**Kick-off: driverless low-lift forklift for milk roll cages**

A dairy group wants automated forklift transport robots to move milk from filling hall to cold store and loading dock. People push the cages today, and the work is heavy, cold and hard to staff. Plan for 90 vehicles a year.

**Load.** Two cages a trip, one behind the other, with their 660 mm sides facing the vehicle; rated payload 500 kg. A cage is 660 mm wide, 420 deep and 1,293 high. Its underside is 145 mm above the floor, with 510 mm clear between its wheels. Some cages are filled on one side only, and none may topple. In travel their wheels must be at least 140 mm off the floor, so that no foot is caught under them.

**Site.** The vehicle may be 2.0 m long, 0.8 m wide and 2.3 m high, and weigh 750 kg empty, because of a goods lift. It must turn round within a 2.6 m circle, travel at 1.2 m/s or more, and stop a full load from top speed within 2 m. People share the aisles, so ISO 3691-4 applies. Expect 0 to 30 °C and wet floors. Nothing may drip on the milk.

**Duty.** Six hours on a charge, at 24 V and a mean draw of 600 W. It charges itself from the site's floor plates, which are 12 mm high. Allow for 200 lifts a day over ten years.

**Money and shop.** Parts and labour should stay under €32,000 a vehicle. We are a plate and sheet-metal welding shop with a small machine shop. At this volume there is no money for press tools, moulds or casting patterns, and a welded frame can go on the large milling machine only once.

---

## What two cages ask for

The rated load is 4.9 kN, centred 448 mm behind the fork's heel. With about 670 kg of vehicle, 1,170 kg must be driven and stopped.

One-sided filling is the awkward case. If only two of five bottle columns are full, 75 kg sits 183 mm off centre in a 35 kg cage. The common centre is then 125 mm out, so a support from below alone has little margin.

## Where the load's weight goes

| Option | Result |
|---|---|
| Counterweight, no leg | 500 kg × 612 mm overhang needs some 870 kg centred 350 mm ahead of the load axle: over 750 kg |
| Two legs beside the cages | 660 mm plus two 60 mm legs leaves 10 mm a side within 0.8 m |
| One leg under one wide tine | Passes between the cage wheels: chosen |

The tine is an inverted channel, 270 mm wide, over a 235 mm leg. Lowered, its top is at 105 mm, 40 below the cage. A rocking bogie with two low castors carries the leg's end.

## Holding the tops

The tine's edge is 135 mm from the centreline, only 10 mm beyond that one-sided cage's centre. Two arms therefore press sprung rails on the cage tops, 202 mm either side of centre. Each cage has its own pair of rails, so both are held when the arms give.

The arms ride on ball guides inside the posts. Plain bushes could jam, because the push acts 562 mm from the guides. The actuators' 0.8 kN and the frame's weight of 0.3 kN make a clamping force of 1.1 kN, half on each arm. The two carriages on each rail are 248 mm apart and take 0.54 kN × 562/248 = 1.2 kN, or 0.54 kN × 778/248 = 1.7 kN if only the outer cage pushes; the frame's own weight eases that to about 1.5 kN. They are rated at 7.8 kN.

## One driven wheel, and its grip

Two driven wheels on the fixed axle would have to share 115 mm a side with their motors and gearboxes, because the mast fills the middle. One steered drive wheel in the nose has the room. Turned 90°, it swings the vehicle about the midpoint of its load wheels.

On an uneven floor a rigid drive wheel would lose contact, so the drive unit slides on four columns. Four springs (26 N/mm in all, compressed 69 mm) give 1.8 kN; the unit's weight brings the wheel load to about 2.7 kN. Stiffer springs would unload the two load wheels, which keep the vehicle upright.

## Lifting without oil

A hydraulic ram is compact but can leak near milk. A 32 × 10 ball screw hangs from a beam between the posts instead. Four rollers, 350 mm apart in height, guide the carriage; load and clamping put (4.9 + 1.1) kN × 549/350 ÷ 2 = 4.7 kN on each.

The tine's root carries 4.9 kN × 0.448 m plus 1.1 kN × 0.45 m of clamping, 2.7 kN m. In 8 mm plate its second moment is about 1.9 × 10⁶ mm⁴, which gives 91 MPa at the lower edge.

| Axis | Worst need | Provided |
|---|---|---|
| Traction | (0.5 m/s² × 1,170 kg + 230 N rolling) × 0.115 m = 94 N m | 4.8 N m × 24:1, 100 N m rated; gearbox 250 N m |
| Steering | Scrub 0.8 × 2.7 kN × 75 mm ÷ 4 = 40 N m | 70:1 gearmotor and 4:1 gears, 120 N m rated; crossed-roller ring |
| Lift | (500 kg load + 73 kg carriage and tine) × 9.81 + 1.1 kN clamping = 6.7 kN | 14 N m on a 10 mm lead, 7.5 kN rated; double-row angular contact bearing |
| Stabiliser | 28 kg × 9.81 = 0.3 kN to raise it | Two 400 N actuators with brakes |

Traction asks for a friction of 0.8/2.7 = 0.30, so the ramps are limited for wet floors.

## Pieces for a welding shop

| Family | Material | Process | What it asks of the shape |
|---|---|---|---|
| Base, shelf, webs, leg bars | S355 | Laser, weld | Flat plates; load axles sit in slots open below, so no boring after welding |
| Posts | S355 hollow section | Saw, mill, drill | 8 mm slot for the arm's blade |
| Tub sides, shell, head | S235 | Laser, bend, weld | Straight bends, corner seams |
| Doors, hood | DC01 | Laser, bend | 2 mm sheet with stiff flanges |
| Tine, rails, buffer bars | Stainless 304 | Laser, bend or saw | No paint where cages rub |
| Wheel hubs, bearing housing | C45 | Turn, drill | Round blanks |
| Ring gear, pinion | 42CrMo4 | Hob, harden, grind | Room for the hob |
| Columns | Hardened hollow shafting | Cut, grind, chrome | Ends ground square |

The frame's one visit to the milling machine makes the four column seats in the shelf. No piece that we make needs a press tool, mould or casting pattern. At €32,000 and 90 a year there is no room for drives of our own, so motors, gearboxes, guides, ball screw, battery, scanners and all controls but one output board are bought.

## Energy and moving cables

Six hours at 600 W take 3.6 kWh; the 25.6 V, 200 Ah battery holds 5.1 kWh. Two sprung shoes hang 8 mm above the floor, and a 12 mm plate presses them in by half their stroke.

The traction motor turns ±95° with its leads. They hang in a 0.8 m S between two clamps, which spreads the twist. Head cables run in ducts inside the posts, apart from the sliders.

## Building and servicing it

1. Weld the frame, mill the seats, coat.
2. Fit load wheels and their keepers, bogie, nose and scanners.
3. Clamp the columns, lower the finished drive unit over them, and draw the springs down with four nuts.
4. Lower in the carriage with its screw, then fit beam and lift motor.
5. Drop the sliders into the posts; fit the electrics.
6. Add shell, stabiliser and head, then battery, doors and hood.

The battery slides out through the right door; a plunger stops it after 180 mm, while it still stands on its tray. Two washers under each spring cap come out as the drive tread wears.

## Check against the brief

| Target | Result | Verdict |
|---|---|---|
| 500 kg | Lift 6.7 of 7.5 kN; tine 91 MPa, against a proof stress of 210 MPa for 304 | Met at lift drive and tine; rollers, bolts and the root weld's fatigue to be tested |
| No toppling | Clamped in travel | Not met: the first 58 mm of lift is unclamped, on a margin of 10 mm. Before release the arms must be made to come at least 70 mm further down, 58 to touch the cages and about 10 to squeeze the rails' springs, so that they press in full before the cages leave the floor; this is then to be tested |
| Wheels 140 mm up | 160 mm, less about 3 mm of tine sag | Met |
| 2.0 × 0.8 × 2.3 m | 1.78 × 0.69 × 2.03 m | Met |
| 750 kg | Budget 600 kg; summed pieces about 670 kg | To be weighed |
| 2.6 m circle | 2 × 1.146 m to the tip bumper = 2.3 m | Met |
| 1.2 m/s | 125 rpm on a 230 mm wheel = 1.5 m/s | Met on straights |
| Stop in 2 m | Brake 5 N m × 24 ÷ 0.115 m = 1.04 kN, about 0.84 kN after slowing the rotor; over 1,170 kg that gives 1.6 m, plus reaction | To be tested: 0.4 m is left for reaction, 0.27 s at 1.5 m/s, and the tread needs a grip of 0.84/2.7 = 0.31. If either isn't reached on a wet floor, top speed must come down towards 1.2 m/s |
| ISO 3691-4 | Two scanners, edges, two-channel stop | To be assessed |
| 0 to 30 °C, wet floors | Heater by the drives, sealed bearings | To be tested |
| No drips | No hydraulics; screw, guides and gearbox stand ahead of the cages | Met for oil and grease; condensation off the arms to be tested |
| Six hours at 600 W | 3.6 of 5.1 kWh | Draw to be measured |
| 12 mm floor plate | Lowest fixed part 16 mm up | Met on a level floor with new treads; wear and nose dive to be tested, and the load wheels' treads renewed before wear takes up these 4 mm |
| 200 lifts a day, ten years | 730,000 lifts | To be tested |
| €32,000 | Served by flat laser-cut parts, open axle slots, one milling set-up and catalogue drives | Not costed |

Two weak spots remain. With 4.0 kN on load wheels 565 mm apart and the mass about 0.65 m up, one lifts at 4.0 × 0.2825 ÷ (1,170 × 0.65), about 1.5 m/s² sideways, so speed is limited in bends. One-sided cages take 2 × 110 kg × 9.81 × 0.125 m = 0.27 kN m of the moment that holds the wheel down, which is about 1.0 kN m under their lighter load and 1.13 under a full one, so the limit in bends must be worked out with them. The side force there also levers the outer wheel's axle down at its outer end, where the slot is open. With all 4.0 kN on that wheel and a grip of 0.8, this end is pulled down with 3.2 kN × 75/60 − 4.0 kN × 32.5/60 = 1.8 kN, and a wheel that drops out could tip the vehicle. A steel keeper therefore closes each outer slot under the axle. An M6 screw through the side plate holds it, at about 90 MPa in shear, and comes out to change the wheel. The keepers and the M6 screws at the axles' inner ends are to be tested for this.

The arms' further 70 mm is still to be designed, and the model doesn't have it. It takes longer guides, and actuators with 70 mm more stroke, whose longer cases push the wide part of each slider's blade 140 mm up. The 38 mm foot below it would then carry 1.5 kN × 195 mm, about 200 MPa in 6 mm plate, which is too much at a cut corner for 730,000 lifts. Blade, actuator and guide have to be laid out anew within the post. The lowered carriage also covers the rear scanner; it may then be muted, and the vehicle only creeps at 0.3 m/s with its safety edges live.

design.py (build123d, millimetres) builds the pieces and their assembly, and ends with product, the parts list, where each made piece names the folder of its shop programs. Part 1 of 6:

FILE: design.py
"""Driverless low-lift carrier for milk roll cages: one steered drive wheel, one tine over one leg, and a top stabiliser."""

from functools import cache
from math import acos, atan2, cos, degrees, pi, radians, sin, tan

from build123d import *


# The nose is at y = 0 and the tine points to +y. A pair of numbers is a span (from, to) or a place.
SIDES = (1, -1)
X, Y, Z = Vector(1, 0, 0), Vector(0, 1, 0), Vector(0, 0, 1)
CUT = Mode.SUBTRACT
CLEAR = {3: 3.4, 4: 4.5, 5: 5.5, 6: 6.6, 8: 9, 10: 11, 12: 13.5, 16: 17.5}  # ISO 273 clearance holes
PANEL_HOLE = 22.5  # IEC 60947-5-1 switches, and the locks
SEAM, BOND = 0.2, 0.1  # root gap of a butt weld in sheet, and the bond under a tread
ROOMY = {5: 7, 6: 8, 8: 12, 10: 12}  # clearance holes between two weldments
WASHERS = {5: (5.3, 10, 1), 6: (6.4, 12, 1.6), 8: (8, 24, 2), 10: (10.5, 20, 2), 16: (17, 30, 3)}  # ISO 7089, and the captive one of ISO 10644 for M8
SHOULDER_SCREW, RIVET_NUT = (8, 20, 11), (9, 14, 13, 1)  # ISO 7379 with M6: shoulder, its length, thread length; M6: hole, length, flange and its height
CLINCH = {3: (4.2, 12), 5: (6.4, 8.7, 2), 6: (8.7, 11, 4)}  # hole, and body of the self-clinching standoff and nuts

# Body
HALF, LENGTH, TILT = 320, 760, 3  # the top lines rise by TILT degrees toward the rear
SKIRT_Z, BUMPER_Z, TUB_Z, SILL_Z, LINTEL_Z, RAIL_Z, HOOD_Z, CREASE_Z, CROWN_Z = 18, 100, 219, 343, 803, 827, 832, 943, 1075
BEVEL, NOSE_Y, DECK_Y = 120, 70, (512, 638)
SHELL_T, COVER_T, TUB_T, SKIRT_T, LUG_T = 3, 2, 5, 4, 8
CORNER_Y, DOOR_GAP, DOOR_DEPTH, DOOR_WRAP, PIVOT_IN = (19, 51), 3, 22, 15, 9
HINGE_SIDE_DEPTH = 14  # a side door's rear flange swings clear of the battery's way
LOCK_Z, FRONT_LOCK_X, SIDE_LOCK_Y, HOOD_LOCK_Z = (430, 728), -248, 101, 925
DOOR_PAD, HOOD_PAD, JAMB_IN = (10, 460, 5), (340, 10, 7), DOOR_DEPTH + 3.5  # the sponge is squeezed by 30%
HINGE_X, HINGE_Y, HINGE_UP, HINGE_HOLES = 150, 510, 5, (18, 17)
RIB_T, RIB_DEPTH, HOOD_RIB_Y, HOOD_SEAL, PANEL_SEAL = 3, 18, 504, (4, 14, 7), (390, 18, 2)  # they shut the seams of the roof
JAMB, NYLON_T, PIN = (30, 50, 3), 1.6, (6, 20)
CAM_DEPTH, CAM_T, CAM_HALF, CAM_L, HOOK_R = JAMB_IN + JAMB[2], 3, 9, 35, 26
LUG_Z, CORNER_TOP_Z, LUG_TOP_Z = SILL_Z + DOOR_GAP - NYLON_T - LUG_T, 806, 837
JAMB_Z, STIFFENER, LINTEL_HALF, PILLAR_Y, RAIL_START = (LUG_Z + LUG_T, CORNER_TOP_Z), (JAMB_IN - SHELL_T, 5), 300, 33, 60
HOOD_OPEN, STRUT_X, STRUT_Y, STRUT_LUG, STRUT_EYE, STRUT_CASE = 90, 190, (23, 370), (40, 20, 6), (15, 10, 8), (18, 330, 20)
TIE_BASE_X, TIE_BASE_Y, TIE_BASE_UP = (-80, 120), (240, 440), 8
SHELL_FOOT, SHELL_SCREW_X, SHELL_SCREW_Y = 40, 297, (100, 335, 570)  # all within the side doors
NOSE_SCREWS, SKIRT_NOTCH = [(93, 190), (115, 190), (93, 125), (93, 70)], (16, 35)
NOSE_PLAY, NOSE_SHIM_Y, NOSE_SHIM_Z = 1.5, (80, 130), (55, TUB_Z)  # the nose slides in with this play a side, which a shim then fills
TUB_SEAM_X, TUB_SCREW_X, TUB_SCREW_Z = 290, 302, (50, 190)
WINDOW_X, WINDOW_Z, BAY = (-243, -183), (118, 176), (-110, 135)
REAR_PANEL, REAR_SCREW_X, REAR_SCREW_Z = (225, 680), 214, (700, 880, 1060)
APRON = (137, 465)  # the rear panel's apron shuts the mast when the carriage is down
STRIP_X, STRIP, STRIP_Z, STRIP_SCREW_Z, STRIP_HOLE = 216, (25, 16), (25, 672), (100, 300, 620), (7, 12, 6)
EDGE_Y, EDGE_Z, EDGE_SCREW_Y = (82, 760), 34, (120, 420, 735)
EDGE_WAY, TIP_WAY_X = (256, 330, 44), 30  # of the safety edges' leads
SCREEN, SCREEN_BODY, SCREEN_S, SCREEN_SCREWS = (163, 128, 6), (135, 100, 35), 100, (150, 114)
SELECTORS, KEYS, WHITE_BUTTON, BLACK_BUTTON = [(-152, 108), (-116, 108)], [(-200, 104), (200, 104)], (128, 108), (164, 108)
SOCKET, LEGENDS = (-216, 38), [(-204, 70), (204, 70)]  # across the console, and up its slope
STOP_Y, STOP_S, ISOLATOR_Y, ISOLATOR_SCREW = 572, 68, 565, 24

# Chassis
BASE_Z, SHELF_Z, BULKHEAD_Y, WEB_X, SHELF_Y = (20, 35), (202, 222), (460, 475), (240, 260), (8, 644)
INSIDE = HALF - TUB_T
REAR = LENGTH - TUB_T
NOSE_IN, NOSE_GAP = INSIDE - NOSE_PLAY, 3  # the gap lies all round the shelf's front, and above and below the nose lugs
WELL_D, WAY_D, BULKHEAD_WAY = 340, 40, (200, 150)
CHARGE_AT, COLLECTOR, CHARGE_FLANGE, CHARGE_SCREWS = (178, 560), (80, 96, 40), (100, 140, 4), (70, 120)  # between the leg and a load wheel, where no wheel runs
CONTACT_X, SHOE, SHOE_Z, SHOE_STROKE, SHOE_STUD = 20, (30, 80, 24), 8, 8, (4, 22)  # the charger's floor plate, 12 high, presses each shoe in by half its stroke
TRAY_X, TRAY_Y, TRAY_Z, TRAY_T, TRAY_RIB = 270, (446, 614), 385, 5, 60
BATTERY, BATTERY_SCREW, SLIDE, SLIDE_OFF, SLIDE_SCREW_X, SLIDE_SINK = (540, 164, 385), (50, 367), (520, 30, 5), 55, (-230, 0, 230), 1
BATTERY_Z, HOLD_DOWN, HOLD_DOWN_Z, PLUNGER_AT, DRAW_OUT = TRAY_Z + SLIDE[2], (440, 8, 8), 432, (245, 405), 180  # the plunger stops the battery while it still stands on the tray
EYE_BOLTS = [(side * 255, 240) for side in SIDES]  # to tow the vehicle or raise its nose, through the side doors
LOAD_Y, LOAD_D, LOAD_HUB_D, LOAD_W, SHIM_T, AXLE_D, AXLE_PLATE_T, DROP_OUT = 640, 150, 110, 40, 2, 25, 10, 25.3
LOAD_X = (WEB_X[1] + INSIDE - AXLE_PLATE_T) / 2
KEEPER, KEEPER_GAP, KEEPER_SCREW_Z = (24.5, 22), 0.2, 54  # its screw's head clears the safety edge
B6005 = (25, 47, 12)
PULSE_PCD, PULSE_HOLES, PULSE_D, PULSE_GAP, BARREL = 80, 12, 10, 1, (12, 60)  # a sensor in each web counts the holes of its load wheel's hub

# Posts, leg and bogie
POST, POST_WALL, POST_R, POST_X, POST_TOP = (60, 120), 5, 8, 230, 1632
POST_Y = LENGTH - POST[1] / 2
POST_IN, POST_FRONT = POST_X - POST[0] / 2, LENGTH - POST[1]
POST_WAY_Z, POST_WAY_D, POST_MOUTH = (895, 945), 25, (662, 30)
DUCT, DUCT_Z, PLUG_WELD = (40, 25, 2), (975, POST_TOP - 4), (8, 1000)  # it parts the cables from the slider
TYPE_PLATE, TYPE_PLATE_Z = (70, 80, 1), 1275
LEG_X, LEG_Z, LEG_END, TIP_Z, TIP_END, TIP_BAR_T = (97.5, 117.5), (22, 85), 1595, (26, 62), 1725, 10
LEG_FLOOR_Z, TIE_T, TIE_Y, TIP_EDGE, TIP_AXIS_Z, TIP_HOLE = 60, 15, (1175, 1580), (268, 42), 44, (14, 1693, 46)
TIP_RAIL, TIP_SCREW_X, SIGHT_TUBE, TIP_SENSOR = (230, 24, 4), 80, (12.5, 16), BARREL  # the sensor ends flush with the rail, behind the bumper's whole travel
LEG_SOLE_Y = (1020, 1120)  # the base plate runs on between the leg bars as their tension flange, to a fishtail
BOGIE_Y, BOGIE_Z, BOGIE, BOGIE_TOP, BOGIE_ROCK = 1385, 53, (190, 340, 10), 87, 1.7
BLOCK_T, BLOCK_HOLES, BOGIE_AXLE_D, BOGIE_LUG_X, BUSH_D = 20, (34, 66), 20, (63, 75), 23
DOWEL, DOWEL_IN = (11, 14, 18), 5  # spring sleeves round the pivot screws take the bogie's load in shear
CONDUIT, CONDUIT_Y = (12, 1.5), (TIE_Y[0], LEG_END)
CONDUIT_AT = (LEG_X[0] - CONDUIT[0] / 2, LEG_Z[0] + CONDUIT[0] / 2)
CASTOR_OFF, CASTOR_D, CASTOR_TRAIL, CASTOR_HOLES, CASTOR_W, CASTOR_TWIN, CASTOR_CROWN = 118, 65, 30, (72, 72), 26, 17, 2

# Drive unit
STEER_Y, STEER_RANGE, WHEEL_D, WHEEL_W, WHEEL_HUB_D, WHEEL_WEB, WHEEL_PCD, WHEEL_PILOT = 280, 95, 230, 75, 170, (0, 12), 85, 50
SPUR_X, SPUR_RATIO, BEVEL_RATIO = 63, 3.2, 7.5
SHAFT_ROOM = 2  # a keyed shaft ends this far from the floor of its bore, so that the flange's bolts don't clamp the bearings
MODULE, RING_TEETH, PINION_TEETH, BACKLASH, RING_W, PINION_W, RING_Z = 3, 80, 20, 0.12, 24, 26, 280
PINION_X, PINION_BORE, PINION_WASHER, KEY_W, KEYWAY_DEPTH, RING_BORE = MODULE * (RING_TEETH + PINION_TEETH) / 2, 20, (32, 4), 6, 2.8, 95
SLEW, SLEW_PCD, SLEW_HOLES, SLEW_LAND, SLEW_RECESS = (115, 240, 28), (139, 217), 12, 160, 3  # RU178; gear and adapter bear on its inner ring alone
PLATE, PLATE_Z, PLATE_BORE, LIFTING_HOLES = (450, 280, 15), 331, 190, (220, 230)
PLATE_TOP, SLEW_Z = PLATE_Z + PLATE[2], PLATE_Z + SLEW_RECESS - SLEW[2]
ADAPTER_Z, ADAPTER_H, ADAPTER_D, MOTOR_PCD, MOTOR_PILOT, STOP_SCREW_Z = SLEW_Z + SLEW[2], 34, 200, 180, 110, 26
MOTOR_Z = ADAPTER_Z + ADAPTER_H
STEER_PILOT, STEER_PCD, STOP_R, STOP_ANGLE, STOP_POST, STOP_SLEEVE = 50, 76, 114, 73, (10.5, 15, 24), (8.4, 14, 10)
GUARD_PLAN, GUARD_Z, GUARD_NECK, GUARD_SCREW_X = [(-130, 142), (110, 142), (190, 40)], (275, 329), 176, 70
COLUMNS, COLUMN_D, COLUMN_BORE, COLUMN_H, COLUMN_SEAT, TRAVEL = (380, 210), 30, 18, 236, 4, (-20, 10)
COLUMN_Z, COLUMN_STUD, COLUMN_NUT = SHELF_Z[1] - COLUMN_SEAT, 340, (16, 24, 14.8)  # ISO 4032
SLEEVE_D, SLEEVE_L, SLEEVE_FLANGE, SLEEVE_PCD, SLEEVE_BUSH = 42, 195, (70, 10), 56, (34, 30)
SPRING, CAP = dict(wire=5.5, outer=60, active_coils=9, free_length=198), (66, 8)  # 1.8 kN in all, and 26 N a mm; more would rob the load wheels, which hold the vehicle upright
BUMP_RING = (44, 35)  # on two columns across a corner: they take the nose's dive after 3 mm, and the caps of the other two end the travel
CAP_WASHERS = [COLUMN_Z + COLUMN_H + COLUMN_NUT[2] + k * WASHERS[16][2] for k in range(2)]  # one comes out for each 3 mm that the tread wears, which restores the wheel's load
CAP_Z = CAP_WASHERS[-1] + WASHERS[16][2]
LEADS = {"encoder": (6, -22), "U": (10, -12), "V": (10, 0), "W": (10, 12), "brake": (5, 21), "speed": (4, 29)}  # those that cross the steering axis: diameter, and place along a clamp
LEAD_CLAMP, LEAD_CLAMP_SCREW, LEAD_SPACER, LEAD_SLOT = (22, 106, 17), 45, (6.4, 12, 70), (18, 68)
LOOP_START, LOOP_END, LOOP_Y, LOOP_Z = (-30, STEER_Y), (-258, 245), 265, (470, 770)  # between their two clamps they hang in an S, 0.8 m long

# Lift
LIFT_RANGE, TINE_Z, TINE, TINE_T, TINE_R, TINE_Y, TINE_END = (-200, 50), 305, (270, 85), 8, 9, (805, 1600), 1700
CARRIAGE_Y, CARRIAGE_HALF, CARRIAGE_Z, HEEL_HALF, ARCH = (770, 785), 198, (222, 672), 105, (122, 293)
BAR_X, BAR, BAR_Z, BAR_SCREW_Z = 80, (30, 15), (352, 658), (420, 530)
TINE_BOLT_Z, HEEL_SENSOR, CHEEK_CLIP, RIB_CLIP, CLIP = (370, 470, 610), (120, 400), (700, 515), (137, 425), (3.5, 12, 1)
ROOT_BOLT, ROOT_THREAD = (120, 316), 12.5  # an M8 bolt of grade 10.9 from the mast's side holds the heel to the carriage behind each top corner of the tine
CHEEK_TOE, CHEEK_TOE_R = 12, 12  # the toe backs the carriage's foot, where the tine's web presses, and passes behind the base plate
GUIDE_Y, CHANNEL, BEAM_Z, BEAM_SCREW_X = 704, (87, 36, 12), (745, 765), 182
CHEEK_X, CHEEK_Z, ROLLER_Z, ROLLER_D, STUB_D, BUFFER = (141, 156), (250, 680), (290, 640), 62.5, 25, (20, 15)
CHEEK_FRONT, LIFT_LOW, SWITCH_GAP, SWITCH_TAB = GUIDE_Y - 34, -15, 2.5, (60, 30, 5)  # from there down the left cheek covers the lift switch, before the cages' wheels or the carriage's feet reach the scanner's plane
BRIDGE_Z, NUT_PCD, NUT_FLANGE, LEAD, SCREW_Z = (560, 580), 65, (80, 14), 10, 330  # DIN 69051 ball nut
NUT_BORE, NUT_PAD_T = 53, SHOULDER_SCREW[1] - NUT_FLANGE[1]  # the nut floats on a pad, and follows the screw
B3205, SEAT_Z, HOUSING_D, HOUSING_FLANGE, BELL_H, LIFT_PCD, LIFT_PILOT = (25, 52, 20.6), 750, (70, 110), 13, 22, 94, 60
BELL_Z = BEAM_Z[1] + HOUSING_FLANGE

# Stabiliser
ARM, ARM_X, ARM_Z, ARM_END, FLANGE_Y, FLANGE_Z = (60, 3), 202, 1520, 1698, (774, 786), (1420, 1618)
ARM_TOP, ARM_LOW = ARM_Z + ARM[0] / 2, ARM_Z - ARM[0] / 2
YOKE_Y, YOKE_TOP, YOKE_HALF, YOKE_SWITCH_Z, YOKE_SWITCH_X = (1580, 1700), 1615, 175, 1585, (0, 50, 86)
CUSHION, CUSHION_Y, RAIL, RAIL_L, RAIL_LOW, STRAP_Y, READER_X, READER_SCREW = (50, 6), (796, 1695), (50, 20, 2), 429, 1453, (1655, 1695), -108, 35
RAIL_Y, RAIL_SCREW_AT, RAIL_SPRING_AT = (824, 1256), (60, 369), (100, 329)  # each cage has its own pair of sprung rails
RAIL_HOLES = (25, 8.4, 14)  # for a spring, for a screw's shoulder, and the screw's way in
RAIL_SPRING, RAIL_TOP = dict(wire=2.5, outer=23, active_coils=4, free_length=40.5), RAIL_LOW + RAIL[1]
RAIL_RANGE = (ARM_LOW - RIVET_NUT[3] - SHOULDER_SCREW[1] - RAIL_TOP + RAIL[2], ARM_LOW - CUSHION[1] - RAIL_TOP)
FRAME_BOLTS, FLANGE_X = [(POST_X + side * 14, z) for z in (1440, 1600) for side in SIDES], POST_X + POST[0] / 2 - 2
EAR_X, EAR_HOLE_Z, ARM_WAY_X, SENSOR_AT, SENSOR_SCREW, STRAP_Z = 152, (1450, 1585), 187, (52, 26), 13, 1537
SENSOR_BEND, SENSOR_DIP = 18, 20  # the load sensor looks down on the first cage
CLAMP_RANGE, ACTUATOR_Y, EYE_Z, ARM_WAY = (-100, LIFT_RANGE[1] + 2), 732, 810, (1625, 14)  # it rises as far as the lift does
TRACK, TRACK_PITCH, TRACK_SEAT, TRACK_AT = (15, 12.5, 460), 60, 7.2, (692, 1380)  # a size 15 profile rail in each post: width, height and length
TRACK_BAR, TRACK_GROOVE, TRACK_BAR_SCREWS = (496, 40, 12), (15.05, 2), (-180, 0, 180)  # the groove takes the rail's side load
RUNNER, RUNNER_SCREWS, RUNNER_SPREAD = (34, 24, 57), (26, 26), 248  # two ball carriages a rail; the outer cage alone puts 1.5 kN on each, of 7.8 rated
TRACK_FOOT, SLIDER_STOP, SLIDER_STOP_AT = TRACK_BAR[2] - TRACK_GROOVE[1], (8.4, 14, 32), TRACK[2] / 2 + 8
BLADE_X = tuple(POST_IN + POST_WALL + TRACK_FOOT + RUNNER[1] + x for x in (0, 6))  # the blades give sideways to what the posts are out of parallel
SLIDER_Z = tuple(TRACK_AT[1] + side * (SLIDER_STOP_AT - SLIDER_STOP[1] / 2) - end for side, end in zip((-1, 1), CLAMP_RANGE))
NECK_Z, SLIDER_LUG, SLIDER_LUG_Z, SLIDER_FOOT, SLIDER_REAR, PAD_Y = (1522, 1576), (20, 26), 1335, 38, 745, (762, FLANGE_Y[0])
SLOT_W, SLOT_Z = 8, NECK_Z[0] + CLAMP_RANGE[0] - 25  # too narrow for a finger, and the blade stays 25 from its foot

# Head
HEAD_PLAN = [(-325, LENGTH), (-325, 370), (-108, 370), (325, 556), (325, LENGTH)]
HEAD_TOP, HEAD_BEVEL, HEAD_TOP_T, LID_T = 1786, 62, 5, (8, 12)
LID_X, LID_Y = (HEAD_PLAN[1][0], HEAD_PLAN[2][0]), (HEAD_PLAN[1][1], LENGTH)
LID_AT, LID, LID_SCREWS = (sum(LID_X) / 2, sum(LID_Y) / 2), (LID_X[1] - LID_X[0], LID_Y[1] - LID_Y[0]), (175, 345)
NAV_AT, PEDESTAL, NAV_D, LEVEL_PCD, NAV_PCD, NAV_PLATE_Z, NAV_PLATE_T = (90, 650), (110, 42, 3), 185, 160, 100, 1858, 10
AERIALS, GLAND_AT, LAMP_AT, NAV_PLUG = [(5, 500), (275, 605)], (25, 565), (-130, 510), (56, 38)
INDICATOR, INDICATOR_LENS, INDICATOR_Y, INDICATOR_SCREW, INDICATOR_BOOT = (64, 16, 3), (42, 14, 9), 705, 26, (8, 8)  # the boot on its back seals the lead's hole
HEAD_BOLTING, RADIO_AT, TIE_WAYS, TIE_WAY_D = (330, 76), (-200, 560), [(125, 690), (-104, 675)], 30

# The load: two milk roll cages on the tine
CAGE, CAGE_TUBE, CAGE_Y, CAGE_DECK, TIER, TIERS, CAGE_WHEEL, CAGE_WHEELS = (660, 420, 1148), 20, (1035, 1470), 10, 282, 4, (100, 35, 145), (560, 300)
BOTTLE, BOTTLES, CAGE_DROP = (122, 94, 255), (5, 4), TINE_Z - CAGE_WHEEL[2]

# Electrics
SCANNER_X, SCANNER_Y, SCANNER_SCREWS, REAR_SCANNER = -213, 60, (70, 36), (706, 262)  # the carriage passes the rear one's display with 9 to spare
POWER_Y, POWER_HALF, CONTROL_Z, CHASSIS_T, POWER_SCREW_X, CONTROL_SCREW_X = 118, 275, 803, 3, 230, 230
POWER_UNITS = {  # middle (x, z) on the power plate, and width, height, depth
    "Traction drive": ((-170, 660), (140, 170, 70)), "Steering drive": ((-25, 670), (100, 150, 55)), "Lift drive": ((95, 670), (100, 150, 55)),
    "Actuator driver": ((205, 690), (70, 110, 40)), "Bus block": ((-40, 480), (260, 36, 30)), "Contactor": ((150, 440), (56, 70, 65)),
    "Main fuse": ((240, 440), (40, 100, 35)), "DC converter": ((-180, 385), (110, 60, 45)), "Heater": ((-40, 380), (60, 50, 40)),
    "Logic fuse": ((100, 404), (36, 24, 30)), "Precharge relay": ((199, 440), (32, 40, 40)),
}
CONTROL_UNITS = {  # middle (x, y) on the control tray
    "Vehicle computer": ((-130, 450), (200, 130, 55)), "Safety controller": ((130, 450), (140, 100, 90)),
    "Network switch": ((-190, 250), (60, 90, 70)), "Buzzer": ((-110, 190), (40, 40, 30)),
    "Safety relay": ((15, 450), (46, 80, 85)), "Speed monitor": ((54, 250), (46, 70, 40)),
}
UNIT_EAR, TERMINALS = 7, (10, (8, 26))
RADIO = (90, 110, 35)
BOARD, BOARD_AT, BOARD_HOLES, SPACER_H = (130, 90, 1.6), (150, 250), (120, 80), CLINCH[3][1] - CHASSIS_T
BOARD_INLET, BOARD_INPUTS, BOARD_RELAY, BOARD_SENSE, BOARD_OUTLETS = (-50, -28), (12, -36), (-44, 35), (59, 4), [(-26 + 18 * k, 35) for k in range(5)]  # its plugs
POWER_WAYS, CONTROL_WAYS, GROMMET_D = [(238, 300)], [(150, 172), (90, 602), (242, EDGE_WAY[1]), (-242, EDGE_WAY[1])], 50

YELLOW, ZINC = "#e6d014 paint", "zinc steel"
S235, S355, DC01, DX51, C45, INOX, ALU, POM = "mild steel S235", "structural steel S355", "steel DC01", "galvanised steel DX51D", "steel C45", "stainless steel 304", "aluminium 6061-T6", "acetal (POM)"
CRMO, EPDM, NBR = "alloy steel 42CrMo4", "rubber EPDM", "rubber NBR"
MADE = {  # material and finish of the pieces that the shop makes
    (S355, YELLOW): "Base plate, Shelf, Bulkhead, Wheel web, Axle plate, Right post, Left post, Lift channel, Right leg bar, Left leg bar, Carriage plate, Cheek, Nut bridge, Heel plate, Lift beam, "
                    "Slider blade, Slider lug, Slider pad",
    (S235, YELLOW): "Right side plate, Left side plate, Tub back, Tub lug, Portal tie, Battery tray, Tray rib, Hold-down rail, Leg floor, Leg tie, Tip plate, Tip bar, Leg conduit, Cable duct, Switch tab, Arm, Arm flange, Reader strap, Bumper, Skirt, Nose lug, Front frame, Lintel, Deck, Deck rib, Hood rib, "
                    "Right side panel, Left side panel, Corner plate, Hinge lug, Jamb, Stiffener, Lintel stiffener, Strut lug, Hood keeper, Rear panel, Head box, Head top, Pedestal, Pedestal flange, Sensor bracket, Scanner bracket",
    (DC01, YELLOW): "Yoke, Hood, Front door, Right door, Left door",
    (S235, ZINC): "Bogie plate, Bogie lug, Pivot block, Spring cap, Stop cap, Guide bar, Spacer tube, Axle keeper",
    (S355, ZINC): "Drive plate, Guide sleeve",
    (C45, "blackened steel"): "Load hub, Wheel hub, Motor adapter, Bearing housing, Motor bell",
    (CRMO, "blackened steel"): "Ring gear, Pinion, Load axle",
    ("hardened shaft steel", "steel"): "Bogie axle",
    ("hardened shaft steel", "chrome"): "Column",
    ("spring steel", "blackened steel"): "Drive spring",
    (INOX, "stainless steel"): "Tine, Tine tip, Buffer bar, Pressure rail, Rail lip, Rail spring, Nose shim",
    (ALU, "aluminium"): "Head lid, Levelling plate",
    (DX51, ZINC): "Power plate, Control tray, Gear guard",
    (POM, "#1f8a55 plastic"): "Rubbing strip",
    (POM, "#5fd0a5 plastic"): "Head cover",
    (POM, "white plastic"): "Slide strip",
    (EPDM, "black rubber"): "Cushion",
    (NBR, "black rubber"): "Nut pad",
    ("FR4", "green"): "Output board",
}


def rise(y):
    return y * tan(radians(TILT))


def at(point=(0, 0, 0), up=Z, right=None):
    """A place: the piece's z axis along up, and its x axis along right."""
    return Location(Plane(origin=point, z_dir=up, x_dir=right or (Y if abs(Vector(up).X) > 0.99 else X)))


def ring(d, count, start=0):
    return [(d / 2 * cos(radians(start + 360 * k / count)), d / 2 * sin(radians(start + 360 * k / count))) for k in range(count)]


def grid(size, middle=(0, 0)):
    return [(middle[0] + i * size[0] / 2, middle[1] + j * size[1] / 2) for i in SIDES for j in SIDES]


def both(half):
    """An outline that is symmetric about x = 0, from its right half."""
    return [*half, *[(-x, y) for x, y in reversed(half)]]


def span(pair):
    return pair[1] - pair[0]


def middle(pair):
    return sum(pair) / 2


def outline(points, mode=Mode.ADD):
    """In the open sketch: a polygon through these points, listed either way round."""
    area = sum(a[0] * b[1] - b[0] * a[1] for a, b in zip(points, [*points[1:], points[0]]))
    return Polygon(*(points if area > 0 else points[::-1]), align=None, mode=mode)


def window(u, v, r=0, mode=CUT):
    """In the open sketch: a rectangle over the spans u and v."""
    with Locations((middle(u), middle(v))):
        RectangleRounded(span(u), span(v), r, mode=mode) if r else Rectangle(span(u), span(v), mode=mode)


def holes(d, points):
    """In the open sketch: round holes."""
    with Locations(*points):
        Circle(d / 2, mode=CUT)


def pierce(d, places, reach=6):
    """In the open part: holes through the wall at these places."""
    with Locations(*places):
        Hole(d / 2, reach)


def block(x, y, z, mode=Mode.ADD):
    """In the open part: a box over three spans."""
    with Locations((middle(x), middle(y), middle(z))):
        Box(abs(span(x)), abs(span(y)), abs(span(z)), mode=mode)


def rod(d, along, points=((0, 0),), mode=Mode.ADD, plane=Plane.XY):
    """In the open part: cylinders square to the plane, over the span along."""
    with Locations(*[plane.location * Pos(*p, middle(along)) for p in points]):
        Cylinder(d / 2, abs(span(along)), mode=mode)


def turned(profile, mode=Mode.ADD):
    """In the open part: the outline of (diameter, z) points, revolved about z."""
    with BuildSketch(Plane.XZ) as section:
        outline([(d / 2, z) for d, z in profile])
    revolve(section.sketch, Axis.Z, mode=mode)


def mirrored(piece):
    with BuildPart() as part:
        add(piece)
        mirror(about=Plane.YZ, mode=Mode.REPLACE)
    return part.part


def inset(corners, normal, amounts):
    """The polygon with each edge moved inward by its amount; the corners run anticlockwise about the normal."""
    ways = [(b - a).normalized() for a, b in zip(corners, [*corners[1:], corners[0]])]
    starts = [a + normal.cross(way) * amount for a, way, amount in zip(corners, ways, amounts)]
    across = [normal.cross(way) for way in ways]
    return [starts[k - 1] + ways[k - 1] * ((starts[k] - starts[k - 1]).dot(across[k]) / ways[k - 1].dot(across[k])) for k in range(len(corners))]


def folded(facets, t, r, inward, relief=0):
    """In the open part: sheet metal of thickness t with its outer skin on the facets, and the metal of the first on the side inward.
    Each facet is a flange, bent at inside radius r from the first facet that shares an edge with it; other shared edges are open corner seams.
    Each bend stops short of its flange's ends by relief."""
    facets = [[Vector(p) for p in facet] for facet in facets]
    edges = lambda facet: list(zip(facet, [*facet[1:], facet[0]]))
    normal = lambda facet: sum((a.cross(b) for a, b in edges(facet)), Vector()).normalized()
    shared = lambda one, other: [(i, j) for i, e in enumerate(edges(one)) for j, f in enumerate(edges(other)) if e[0] == f[1] and e[1] == f[0]]
    if normal(facets[0]).dot(Vector(inward)) > 0:
        facets[0].reverse()
    setbacks, bends = [[0] * len(facet) for facet in facets], []
    for k, facet in enumerate(facets[1:], 1):
        if not any(shared(earlier, facet) for earlier in facets[:k]):
            facet.reverse()
        for count, (n, i, j) in enumerate((n, *pair) for n in range(k) for pair in shared(facets[n], facet)):
            a, b = edges(facets[n])[i]
            angle = atan2(normal(facets[n]).cross(normal(facet)).dot((b - a).normalized()), normal(facets[n]).dot(normal(facet)))
            setbacks[n][i] = setbacks[k][j] = (t + SEAM if count else r + t * (angle > 0)) * tan(abs(angle) / 2)
            bends += [] if count else [(n, i, k, j, angle)]
    flats = [inset(facet, normal(facet), amounts) for facet, amounts in zip(facets, setbacks)]
    solids = [Solid.extrude(Face(Wire.make_polygon(flat)), normal(flat) * -t) for flat in flats]
    for n, i, k, j, angle in bends:
        (a, b), (d, c), out = edges(flats[n])[i], edges(flats[k])[j], normal(flats[n])
        way = (b - a).normalized()
        a, b = a + way * (max((c - a).dot(way), 0) + relief), b + way * (min((d - b).dot(way), 0) - relief)
        axis = Axis(a - out * (r + t), way) if angle > 0 else Axis(a + out * r, -way)
        solids.append(Solid.revolve(Face(Wire.make_polygon([a, b, b - out * t, a - out * t])), degrees(abs(angle)), axis))
    add(solids[0].fuse(*solids[1:], tol=1e-5))


def swept(points, along, plane=Plane.XY):
    """The facets of a bent strip: a line of points in the plane, drawn out over the span along."""
    return [[plane.from_local_coords((*p, w)) for p, w in ((a, along[0]), (b, along[0]), (b, along[1]), (a, along[1]))] for a, b in zip(points, points[1:])]


def teeth(count):
    """In the open sketch: a 20 degree involute spur gear with a tooth on +x."""
    pitch = MODULE * count / 2
    base, root, tip = pitch * cos(radians(20)), pitch - 1.25 * MODULE, pitch + MODULE
    involute = lambda r: tan(acos(min(base / r, 1))) - acos(min(base / r, 1))
    half = lambda r: (pi * MODULE / 2 - BACKLASH) / (2 * pitch) + involute(pitch) - involute(r)
    point = lambda r, a: (r * cos(a), r * sin(a))
    low = max(base, root + 0.3 * MODULE)
    foot = half(low) + 0.2 * MODULE / root
    with BuildLine() as rim:
        for a in [2 * pi * k / count for k in range(count)]:
            for s in SIDES:
                ThreePointArc(*[point(r, a + s * half(r)) for r in (low, (low + tip) / 2, tip)])
                Line(point(low, a + s * half(low)), point(root, a + s * foot))
            ThreePointArc(*[point(tip, a + s * half(tip)) for s in (-1, 0, 1)])
            ThreePointArc(point(root, a + foot), point(root, a + pi / count), point(root, a + 2 * pi / count - foot))
    make_face(rim.edges())


def keyed(d, along, mode=Mode.ADD, play=0):
    """In the open part: a shaft or bore with a DIN 6885 key on +x."""
    width, proud = (KEY_W, 2.5) if d <= 22 else (8, 3)  # 6 x 6 up to a 22 mm shaft, and 8 x 7 up to 30
    rod(d + play, along, mode=mode)
    block((0, d / 2 + proud + 6 * play), (-width / 2 - play / 2, width / 2 + play / 2), along, mode)


def on_top(x, y):
    """A place on the sloping top of hood and deck."""
    return at((x, y, CROWN_Z + rise(y)), Z.rotate(Axis.X, TILT))


def on_console(x, s):
    slope = Vector(0, BEVEL, CROWN_Z + rise(BEVEL) - CREASE_Z).normalized()
    return at(Vector(x, 0, CREASE_Z) + slope * s, X.cross(slope))


def on_shoulder(side):
    slope, along = Vector(-side * BEVEL, 0, CROWN_Z - CREASE_Z).normalized(), Y.rotate(Axis.X, TILT)
    return at(Vector(side * HALF, STOP_Y, CREASE_Z + rise(STOP_Y)) + slope * STOP_S, along.cross(slope) * side, along)


def on_bevel(side):
    """The place of an indicator on the head's side bevel, with its x axis up the slope."""
    return at((side * (HEAD_PLAN[-1][0] - HEAD_BEVEL / 2), INDICATOR_Y, POST_TOP + HEAD_BEVEL / 2), (X * side - Z).normalized(), (X * side + Z).normalized())


def rounded_run(corners, radii):
    """The places and directions of a cable along these corners, each rounded to its radius; with each, the number of its corner."""
    ways = [(b - a).normalized() for a, b in zip(corners, corners[1:])]
    run = [(0, corners[0], ways[0])]
    for k, (corner, r, a, b) in enumerate(zip(corners[1:], radii[1:], ways, ways[1:]), 1):
        half = radians(a.get_angle(b)) / 2
        if half < 0.01:
            run.append((k, corner, a))
        else:
            run += [(k, corner - a * r * tan(half), a), (k, corner + (b - a).normalized() * (r / cos(half) - r), (a + b).normalized()), (k, corner + b * r * tan(half), b)]
    run.append((len(ways), corners[-1], ways[-1]))
    inner = [step for before, step in zip(run, run[1:-1]) if min((step[1] - other[1]).length for other in (before, run[-1])) > 2]
    return [run[0], *inner, run[-1]]


def crease(x, y):
    return (x, y, CREASE_Z + rise(y) + (HALF - abs(x)) * (CROWN_Z - CREASE_Z) / BEVEL)


def ears(size):
    """The screw places of an electrical unit."""
    return [(-size[0] / 2 + UNIT_EAR, size[1] / 2 + UNIT_EAR), (size[0] / 2 - UNIT_EAR, -size[1] / 2 - UNIT_EAR)]


HEAD_SCREWS = grid(HEAD_BOLTING, (0, POST_Y))
SWIVEL_BOLTS, RACE_SCREWS = (ring(d, SLEW_HOLES) for d in SLEW_PCD)
GUARD_SCREWS = [at((x, side * PLATE[1] / 2, PLATE[2] / 2), Y * side) for side in SIDES for x in (-GUARD_SCREW_X, GUARD_SCREW_X)]
COLUMN_AT = grid(COLUMNS, (0, STEER_Y))
STOP_COLUMNS, BUMP_COLUMNS = COLUMN_AT[::3], COLUMN_AT[1:3]
SLEEVE_SCREWS = [(x + u, y + v) for x, y in grid(COLUMNS) for u, v in ring(SLEEVE_PCD, 4, 45)]
SLIDE_AT = [(0, middle(TRAY_Y) + side * SLIDE_OFF) for side in SIDES]
SLIDE_SCREWS = [(x, y) for _, y in SLIDE_AT for x in SLIDE_SCREW_X]
GUIDE_SCREWS = [(TRACK_AT[0], TRACK_AT[1] + along) for along in TRACK_BAR_SCREWS]
TRACK_SCREWS = [(TRACK_PITCH * (k - TRACK[2] // TRACK_PITCH / 2), 0) for k in range(TRACK[2] // TRACK_PITCH + 1)]
SLIDER_STOPS, RUNNER_Z = [(-side * SLIDER_STOP_AT, 0) for side in SIDES], [middle(SLIDER_Z) - side * RUNNER_SPREAD / 2 for side in SIDES]
PULSE_AT = tuple(a + b for a, b in zip((LOAD_Y, LOAD_D / 2), ring(PULSE_PCD, 1, 135)[0]))
LEAD_SCREWS, INDICATOR_SCREWS = [(0, side * LEAD_CLAMP_SCREW) for side in SIDES], [(side * INDICATOR_SCREW, 0) for side in SIDES]
RAIL_SCREW_Y, RAIL_SPRING_Y = ([y + along for y in RAIL_Y for along in places] for places in (RAIL_SCREW_AT, RAIL_SPRING_AT))
BUFFER_AT = [(side * middle(CHEEK_X), GUIDE_Y) for side in SIDES]
BEAM_SCREWS = grid((2 * BEAM_SCREW_X, CHANNEL[0] - CHANNEL[2]), (0, GUIDE_Y))
NUT_HOLES = [p for k, p in enumerate(ring(NUT_PCD, 8)) if k % 4 != 2]
STOP_BUFFERS = [(STOP_R * cos(radians(STOP_ANGLE)), side * STOP_R * sin(radians(STOP_ANGLE))) for side in SIDES]
CASTOR_SCREWS = [p for side in SIDES for p in grid(CASTOR_HOLES, (0, side * CASTOR_OFF))]
SHELL_SCREWS = [(side * SHELL_SCREW_X, y) for side in SIDES for y in SHELL_SCREW_Y]
POWER_SCREWS = [(x, POWER_Y - 18) for x in (-POWER_SCREW_X, POWER_SCREW_X)]
BRACKET_SCREWS = [(side * 30, SHELF_Y[1] - 16) for side in SIDES]
SHELF_WAYS = [(-88, 50), (0, CHARGE_AT[1]), *[(side * EDGE_WAY[0], EDGE_WAY[1]) for side in SIDES]]
FRONT_PIVOT, SIDE_PIVOT = (HALF - PIVOT_IN, PIVOT_IN), (HALF - PIVOT_IN, DECK_Y[1] - DOOR_GAP - PIVOT_IN)
HINGES = [on_top(side * HINGE_X, HINGE_Y) for side in SIDES]
HOOD_HINGE_HOLES, DECK_HINGE_HOLES = ([h * Pos(side * HINGE_HOLES[0], way * HINGE_HOLES[1]) for h in HINGES for side in SIDES] for way in (-1, 1))
HOOD_PIVOT = on_top(0, HINGE_Y) * Pos(0, 0, HINGE_UP)
STRUT_FEET = [at((0, STRUT_Y[0], RAIL_Z)), on_top(0, STRUT_Y[1]) * Pos(0, 0, -COVER_T) * Rot(180, 0, 0)]  # on the lintel, and under the hood
STRUT_ENDS = [(foot * Pos(0, 0, STRUT_LUG[1])).position for foot in STRUT_FEET]
STRUT_OPEN = (HOOD_PIVOT.position + (STRUT_ENDS[1] - HOOD_PIVOT.position).rotate(Axis.X, -HOOD_OPEN) - STRUT_ENDS[0]).length
ISOLATOR_HOLES = [on_top(side * ISOLATOR_SCREW, ISOLATOR_Y) for side in SIDES]
SCREEN_HOLES = [on_console(*p) for p in grid(SCREEN_SCREWS, (0, SCREEN_S))]
CONSOLE_SWITCHES = [on_console(*p) for p in (*SELECTORS, *KEYS, WHITE_BUTTON, BLACK_BUTTON)]
YOKE_SWITCHES = [at((x, YOKE_Y[1], YOKE_SWITCH_Z), Y) for x in YOKE_SWITCH_X]
LOCKS = [*[at((FRONT_LOCK_X, 0, z), -Y, -X) for z in LOCK_Z], *[at((side * HALF, SIDE_LOCK_Y, z), X * side, -Y) for side in SIDES for z in LOCK_Z], at((0, 0, HOOD_LOCK_Z), -Y, -X)]


# Chassis: a weldment of laser-cut plate, drawn where it lies in plan or elevation


def make_base_plate():
    with BuildPart() as part:
        with BuildSketch():
            front, step = NOSE_Y + 10, BAY[1] + 15
            outline([(BAY[0] + 10, front), (INSIDE, front), (INSIDE, REAR - 8), (INSIDE - 8, REAR), (8 - INSIDE, REAR), (-INSIDE, REAR - 8), (-INSIDE, step), (BAY[0] + 10, step)])
            outline(both([(LEG_X[0], REAR), (LEG_X[0], LEG_SOLE_Y[1]), (LEG_X[0] - 20, LEG_SOLE_Y[1]), (20, LEG_SOLE_Y[0])]))
            holes(WELL_D, [(0, STEER_Y)])
            for side in SIDES:
                across = lambda *x: sorted(side * v for v in x)
                window(across(LEG_X[0] - SEAM, LEG_X[1] + SEAM), (BULKHEAD_Y[1], LEG_SOLE_Y[1]))
                window(across(WEB_X[1], INSIDE), (LOAD_Y - LOAD_D / 2 - 5, LOAD_Y + LOAD_D / 2 + 5))
                window(across(WEB_X[0] - 2, WEB_X[1]), (LOAD_Y - 15, LOAD_Y + 15))
            with Locations(CHARGE_AT):
                RectangleRounded(COLLECTOR[0] + 4, COLLECTOR[1] + 4, 6, mode=CUT)
            holes(6, [*BUFFER_AT, *grid(CHARGE_SCREWS, CHARGE_AT)])
        extrude(amount=span(BASE_Z))
    return part.part


def make_shelf():
    relief, step = NOSE_IN - NOSE_GAP, NOSE_SHIM_Y[1] + 5  # the bumper passes here, and the shims drop in
    with BuildPart() as part:
        with BuildSketch():
            outline(both([(relief - 8, SHELF_Y[0]), (relief, SHELF_Y[0] + 8), (relief, step), (INSIDE, step + 5), (INSIDE, REAR - 8), (INSIDE - 8, REAR), (POST_IN, REAR), (POST_IN, SHELF_Y[1])]))
            holes(WELL_D, [(0, STEER_Y)])
            holes(WAY_D, SHELF_WAYS)
            holes(16, COLUMN_AT)
            holes(12, EYE_BOLTS)
            holes(8, SHELL_SCREWS)
            holes(6, [*POWER_SCREWS, *BRACKET_SCREWS])
            holes(CLEAR[5], grid(SCANNER_SCREWS, (SCANNER_X, SCANNER_Y - 8)))
        extrude(amount=span(SHELF_Z))
        with Locations(*[(*p, span(SHELF_Z)) for p in COLUMN_AT]):  # the columns' seats, H7, milled in one set-up after welding
            add(revolved([(0, 0), (COLUMN_D + 1, 0), (COLUMN_D, -0.5), (COLUMN_D, -COLUMN_SEAT), (0, -COLUMN_SEAT)]), mode=CUT)
    return part.part


def make_bulkhead():
    with BuildPart() as part:
        with BuildSketch():
            window((-INSIDE, INSIDE), (BASE_Z[1], SHELF_Z[0]), mode=Mode.ADD)
            holes(WAY_D, [(side * BULKHEAD_WAY[0], BULKHEAD_WAY[1]) for side in SIDES])
        extrude(amount=span(BULKHEAD_Y))
    return part.part


def drop_out(y, top):
    """In the open sketch: the slot, open below, in which a load axle bears."""
    with Locations((y, top - LOAD_D / 2)):
        SlotOverall(LOAD_D, DROP_OUT, rotation=90, mode=CUT)


def make_wheel_web():
    with BuildPart() as part:
        with BuildSketch():
            window((BULKHEAD_Y[1], REAR), (BASE_Z[1], SHELF_Z[0]), mode=Mode.ADD)
            drop_out(LOAD_Y, (LOAD_D + AXLE_D) / 2)
            holes(BARREL[0], [PULSE_AT])
        extrude(amount=span(WEB_X))
        pierce(6, [at((LOAD_Y, (LOAD_D + AXLE_D) / 2, span(WEB_X) / 2), -Y)], 18)
    return part.part


def make_axle_plate():
    with BuildPart() as part:
        with BuildSketch():
            window((-45, 45), (-40, 70), 8, Mode.ADD)
            drop_out(0, AXLE_D / 2)
        extrude(amount=AXLE_PLATE_T)
    return part.part


def make_axle_keeper():  # closes the axle plate's slot, so that the wheel can't drop out
    (width, high), top = KEEPER, -AXLE_D / 2 - KEEPER_GAP
    with BuildPart() as part:
        with BuildSketch():
            window((-width / 2, width / 2), (top - high, top), mode=Mode.ADD)
            holes(6, [(0, KEEPER_SCREW_Z - LOAD_D / 2)])
        extrude(amount=AXLE_PLATE_T)
    return part.part


@cache
def make_right_side_plate():
    with BuildPart() as part:
        folded(swept([(HALF, NOSE_Y + 0.5), (HALF, LENGTH), (TUB_SEAM_X, LENGTH)], (SKIRT_Z, TUB_Z)), TUB_T, 5, -X)
        pierce(ROOMY[6], [at((HALF, y, z), X) for y, z in NOSE_SCREWS])
        pierce(4, [at((HALF, y, EDGE_Z), X) for y in EDGE_SCREW_Y])
        pierce(5.5, [at((HALF, *EDGE_WAY[1:]), X)])
        pierce(CLEAR[6], [at((HALF, LOAD_Y, KEEPER_SCREW_Z), X)])
        pierce(CLEAR[6], [at((TUB_SCREW_X, LENGTH, z), Y) for z in TUB_SCREW_Z])
    return part.part


def make_left_side_plate():
    return mirrored(make_right_side_plate())


def make_tub_back():
    with BuildPart() as part:
        with BuildSketch():
            window((POST_IN + 3, TUB_SEAM_X - 1), (SKIRT_Z, TUB_Z), mode=Mode.ADD)
            holes(5, [(STRIP_X, STRIP_SCREW_Z[0])])
        extrude(amount=TUB_T)
    return part.part


def make_tub_lug():  # behind the seam, and welded along its inner edge
    with BuildPart() as part:
        with BuildSketch():
            window((TUB_SEAM_X - 20, INSIDE - 5), (BASE_Z[1] + 1, SHELF_Z[0] - 1), mode=Mode.ADD)
            holes(6, [(TUB_SCREW_X, z) for z in TUB_SCREW_Z])
        extrude(amount=LUG_T)
    return part.part


@cache
def make_right_post():
    rear = lambda x, z: at((x - POST_X, POST[1] / 2, z), Y)
    with BuildPart() as part:
        with BuildSketch(Plane.XY.offset(SHELF_Z[1])):
            RectangleRounded(*POST, POST_R)
            RectangleRounded(POST[0] - 2 * POST_WALL, POST[1] - 2 * POST_WALL, POST_R - POST_WALL, mode=CUT)
        extrude(amount=POST_TOP - SHELF_Z[1])
        with BuildSketch(Plane.XZ.offset(-POST[1] / 2)):  # the slider blade's slot
            with Locations((middle(BLADE_X) - POST_X, POST_TOP)):
                SlotOverall(2 * (POST_TOP - SLOT_Z), SLOT_W, rotation=90)
        extrude(amount=POST_WALL + 1, mode=CUT)
        with Locations(*[at((-POST[0] / 2, y - POST_Y, z), -X) for y, z in GUIDE_SCREWS]):  # the tube's seam is turned away from this wall
            CounterSinkHole(CLEAR[6] / 2, 6.8, POST_WALL + 1, 90)
        pierce(5, [*[rear(REAR_SCREW_X, z) for z in REAR_SCREW_Z], *[rear(STRIP_X, z) for z in STRIP_SCREW_Z[1:]]])
        pierce(POST_WAY_D, [at((0, -POST[1] / 2, z), Y) for z in POST_WAY_Z])
        pierce(PLUG_WELD[0], [at((0, -POST[1] / 2, PLUG_WELD[1]), Y)])
        pierce(5, [at((CONTROL_SCREW_X - POST_X, -POST[1] / 2, CONTROL_Z + 22), Y)])
        pierce(10, [at((0, ACTUATOR_Y - POST_Y, EYE_Z), X)], POST[0])
    return part.part


def make_left_post():
    return mirrored(make_right_post())


def make_cable_duct():  # welded at its top end, and through a hole in the post at its foot
    return box_tube(*DUCT, span(DUCT_Z))


def make_portal_tie():
    with BuildPart() as part:
        with BuildSketch():
            window((-POST_IN, POST_IN), (POST_FRONT + POST_R, LENGTH - POST_R), mode=Mode.ADD)
            holes(TIE_WAY_D, TIE_WAYS)
        extrude(amount=LUG_T)
        with Locations(*[at((*p, 0), -Z) for p in HEAD_SCREWS]):
            CounterSinkHole(CLEAR[6] / 2, 6.8, counter_sink_angle=90)
    return part.part

def make_lift_channel():
    w, h, wall = CHANNEL
    with BuildPart() as part:
        with BuildSketch():
            outline(both([(w / 2, 0), (w / 2, h), (w / 2 - wall, h), (w / 2 - wall, wall)]))
        extrude(amount=BEAM_Z[0] - BASE_Z[1])
        pierce(6, [Pos(side * (w - wall) / 2, POST_IN - BEAM_SCREW_X, BEAM_Z[0] - BASE_Z[1]) for side in SIDES], 14)
    return part.part


def make_switch_tab():  # welded to the left channel's front flange
    length, width, t = SWITCH_TAB
    with BuildPart() as part:
        with BuildSketch():
            window((width / 2 - length, width / 2), (-width / 2, width / 2), 4, Mode.ADD)
            holes(BARREL[0], [(0, 0)])
        extrude(amount=t)
    return part.part


def make_battery_tray():
    top = [(x, y, TRAY_Z) for x, y in ((-TRAY_X, TRAY_Y[0]), (TRAY_X, TRAY_Y[0]), (TRAY_X, TRAY_Y[1]), (-TRAY_X, TRAY_Y[1]))]
    with BuildPart() as part:
        legs = [[(x, y, z) for y, z in ((TRAY_Y[0], TRAY_Z), (TRAY_Y[1], TRAY_Z), (TRAY_Y[1], SHELF_Z[1]), (TRAY_Y[0], SHELF_Z[1]))] for x in (TRAY_X, -TRAY_X)]
        folded([top, *legs], TRAY_T, 5, -Z)
        pierce(CLINCH[6][0], [at((TRAY_X, middle(TRAY_Y) + side * BATTERY_SCREW[0], BATTERY_SCREW[1]), X) for side in SIDES])
        pierce(4, [Pos(*p, TRAY_Z) for p in SLIDE_SCREWS])
    return part.part


def make_slide_strip():
    with BuildPart() as part:
        add(strip(*SLIDE))
        with Locations(*[(x, 0, SLIDE[2]) for x in SLIDE_SCREW_X]):
            CounterSinkHole(CLEAR[4] / 2, 4.5 + SLIDE_SINK, counter_sink_angle=90)
    return part.part


def make_hold_down_rail():  # welded along its top, it runs in a groove of the battery, which then can't tip
    return strip(*HOLD_DOWN)


def make_tray_rib():  # stiffens the tray, and guides the battery
    with BuildPart() as part:
        with BuildSketch():
            outline(both([(TRAY_X, TRAY_Z - TRAY_RIB), (TRAY_X, TRAY_Z + 10), (TRAY_X - 50, TRAY_Z + TRAY_RIB)]))
            holes(5, [(RIB_CLIP[0] + CLIP[1], RIB_CLIP[1])])
            holes(10, [PLUNGER_AT])
        extrude(amount=TRAY_T)
    return part.part


def leg_bar(side):
    with BuildPart() as part:
        with BuildSketch() as plan:
            outline([(BULKHEAD_Y[1], LEG_Z[0]), (LEG_END, LEG_Z[0]), (TIP_END, TIP_Z[0]), (TIP_END, TIP_Z[1]), (LEG_END, TIP_Z[1]), (LEG_END, LEG_Z[1]), (BULKHEAD_Y[1], LEG_Z[1])])
            holes(TIP_HOLE[0], [TIP_HOLE[1:]])
        extrude(plan.sketch, amount=span(LEG_X))
        with Locations(*[at((BOGIE_Y + side * y, BOGIE_Z, span(LEG_X) * (side > 0)), Z * side) for y in BLOCK_HOLES]):
            CounterSinkHole(DOWEL[1] / 2, 11.3, counter_sink_angle=90)
    return part.part


def make_right_leg_bar():
    return leg_bar(1)


def make_left_leg_bar():
    return leg_bar(-1)


def make_leg_floor():
    with BuildPart() as part:
        with BuildSketch():
            window((-LEG_X[0], LEG_X[0]), (LENGTH, TIE_Y[0]), mode=Mode.ADD)
        extrude(amount=LUG_T)
    return part.part


def make_leg_conduit():
    return tube(CONDUIT[0] - 2 * CONDUIT[1], CONDUIT[0], span(CONDUIT_Y))


def make_leg_tie():
    with BuildPart() as part:
        with BuildSketch():
            window((-LEG_X[0], LEG_X[0]), (BASE_Z[1], LEG_Z[1]), mode=Mode.ADD)
        extrude(amount=TIE_T)
    return part.part


def make_tip_plate():
    with BuildPart() as part:
        with BuildSketch():
            window((-LEG_X[0], LEG_X[0]), (LEG_END, TIP_END), mode=Mode.ADD)
            for x in ((10, LEG_X[0] - 10), (10 - LEG_X[0], -10)):
                window(x, (LEG_END + 25, TIP_END - 20), 5)
        extrude(amount=TUB_T)
    return part.part


def make_tip_bar():
    with BuildPart() as part:
        with BuildSketch():
            window((-LEG_X[1], LEG_X[1]), TIP_Z, mode=Mode.ADD)
            holes(5, [(side * TIP_SCREW_X, TIP_AXIS_Z) for side in SIDES])
            holes(CLEAR[6], [(TIP_WAY_X, TIP_AXIS_Z)])
            holes(TIP_SENSOR[0], [(0, TIP_AXIS_Z)])
        extrude(amount=TIP_BAR_T)
    return part.part


# Bogie and load wheels


def make_bogie_plate():
    with BuildPart() as part:
        with BuildSketch():
            RectangleRounded(*BOGIE[:2], 10)
        extrude(amount=-BOGIE[2])
        with Locations(*CASTOR_SCREWS):
            CounterSinkHole(CLEAR[6] / 2, 6.8, counter_sink_angle=90)
    return part.part


def make_bogie_lug():
    top = BOGIE_TOP - BOGIE[2] - BOGIE_Z
    with BuildPart() as part:
        with BuildSketch():
            outline(both([(12, -21), (22, -11), (40, top)]))
            holes(BUSH_D, [(0, 0)])
        extrude(amount=span(BOGIE_LUG_X))
    return part.part


def make_pivot_block():  # its top stops the bogie plate
    with BuildPart() as part:
        with BuildSketch():
            window((-22, 82), (-18, 21.5), mode=Mode.ADD)
            holes(BOGIE_AXLE_D, [(0, 0)])
            holes(10, [(y, 0) for y in BLOCK_HOLES])
        extrude(amount=BLOCK_T)
        with Locations(*[at((y, 0, BLOCK_T), -Z) for y in BLOCK_HOLES]):
            add(revolved([(0, 0), (DOWEL[1], 0), (DOWEL[1], DOWEL_IN + 0.5), (0, DOWEL_IN + 0.5 + 0.3 * DOWEL[1])]), mode=CUT)
    return part.part


def pin_profile(d, length, lead=1):
    return [(0, 0), (d - 2 * lead, 0), (d, lead), (d, length - lead), (d - 2 * lead, length), (0, length)]


LOAD_AXLE = pin_profile(AXLE_D - 0.03, INSIDE - WEB_X[0] - 1)
AXLE_SCREW = at((0, -AXLE_D / 2, span(WEB_X) / 2 - 0.5), -Y)
BOGIE_AXLE = pin_profile(BOGIE_AXLE_D - 0.05, 2 * LEG_X[0] - 0.8, 0.4)
SPACER_TUBE = [(25.4, 0), (32, 0), (32, LOAD_W - 2 * B6005[2]), (25.4, LOAD_W - 2 * B6005[2])]
LOAD_HUB = [(d, side * z) for side in SIDES for d, z in [(41, LOAD_W / 2 - B6005[2]), (B6005[1] - 0.02, LOAD_W / 2 - B6005[2]), (B6005[1] - 0.02, LOAD_W / 2 - 0.5), (B6005[1] + 1, LOAD_W / 2), (LOAD_HUB_D - 2, LOAD_W / 2), (LOAD_HUB_D, LOAD_W / 2 - 1)][::side]]


def revolved(profile):
    with BuildPart() as part:
        turned(profile)
    return part.part


def make_load_axle():
    with BuildPart() as part:
        turned(LOAD_AXLE)
        with Locations(AXLE_SCREW):
            CounterSinkHole(CLEAR[6] / 2, 6.8, counter_sink_angle=90)
    return part.part


def make_bogie_axle():  # shut in by the leg bars
    return revolved(BOGIE_AXLE)


def make_spacer_tube():
    return revolved(SPACER_TUBE)


def make_load_hub():
    with BuildPart() as part:
        turned(LOAD_HUB)
        with PolarLocations(PULSE_PCD / 2, PULSE_HOLES):
            Hole(PULSE_D / 2)
    return part.part


# Drive unit

WHEEL_HUB = [(WHEEL_PILOT, WHEEL_WEB[0] + 0.5), (WHEEL_PILOT + 1, WHEEL_WEB[0]), (140, WHEEL_WEB[0]), (150, WHEEL_WEB[0] - 5), (150, -WHEEL_W / 2), (WHEEL_HUB_D - 2, -WHEEL_W / 2), (WHEEL_HUB_D, 1 - WHEEL_W / 2),
             (WHEEL_HUB_D, WHEEL_W / 2 - 1), (WHEEL_HUB_D - 2, WHEEL_W / 2), (150, WHEEL_W / 2), (150, WHEEL_WEB[1] + 5), (140, WHEEL_WEB[1]), (WHEEL_PILOT + 1, WHEEL_WEB[1]), (WHEEL_PILOT, WHEEL_WEB[1] - 0.5)]
RING_D, PINION_D = MODULE * (RING_TEETH + 2), MODULE * (PINION_TEETH + 2)
LAND_Z = SLEW_Z - RING_Z
RING = [(RING_BORE, 1), (RING_BORE + 2, 0), (RING_D, 0), (RING_D, RING_W), (SLEW_LAND, RING_W), (SLEW_LAND, LAND_Z), (SLEW[0] - 0.05, LAND_Z), (SLEW[0] - 0.05, LAND_Z + 5), (SLEW[0] - 2, LAND_Z + 6), (RING_BORE, LAND_Z + 6)]
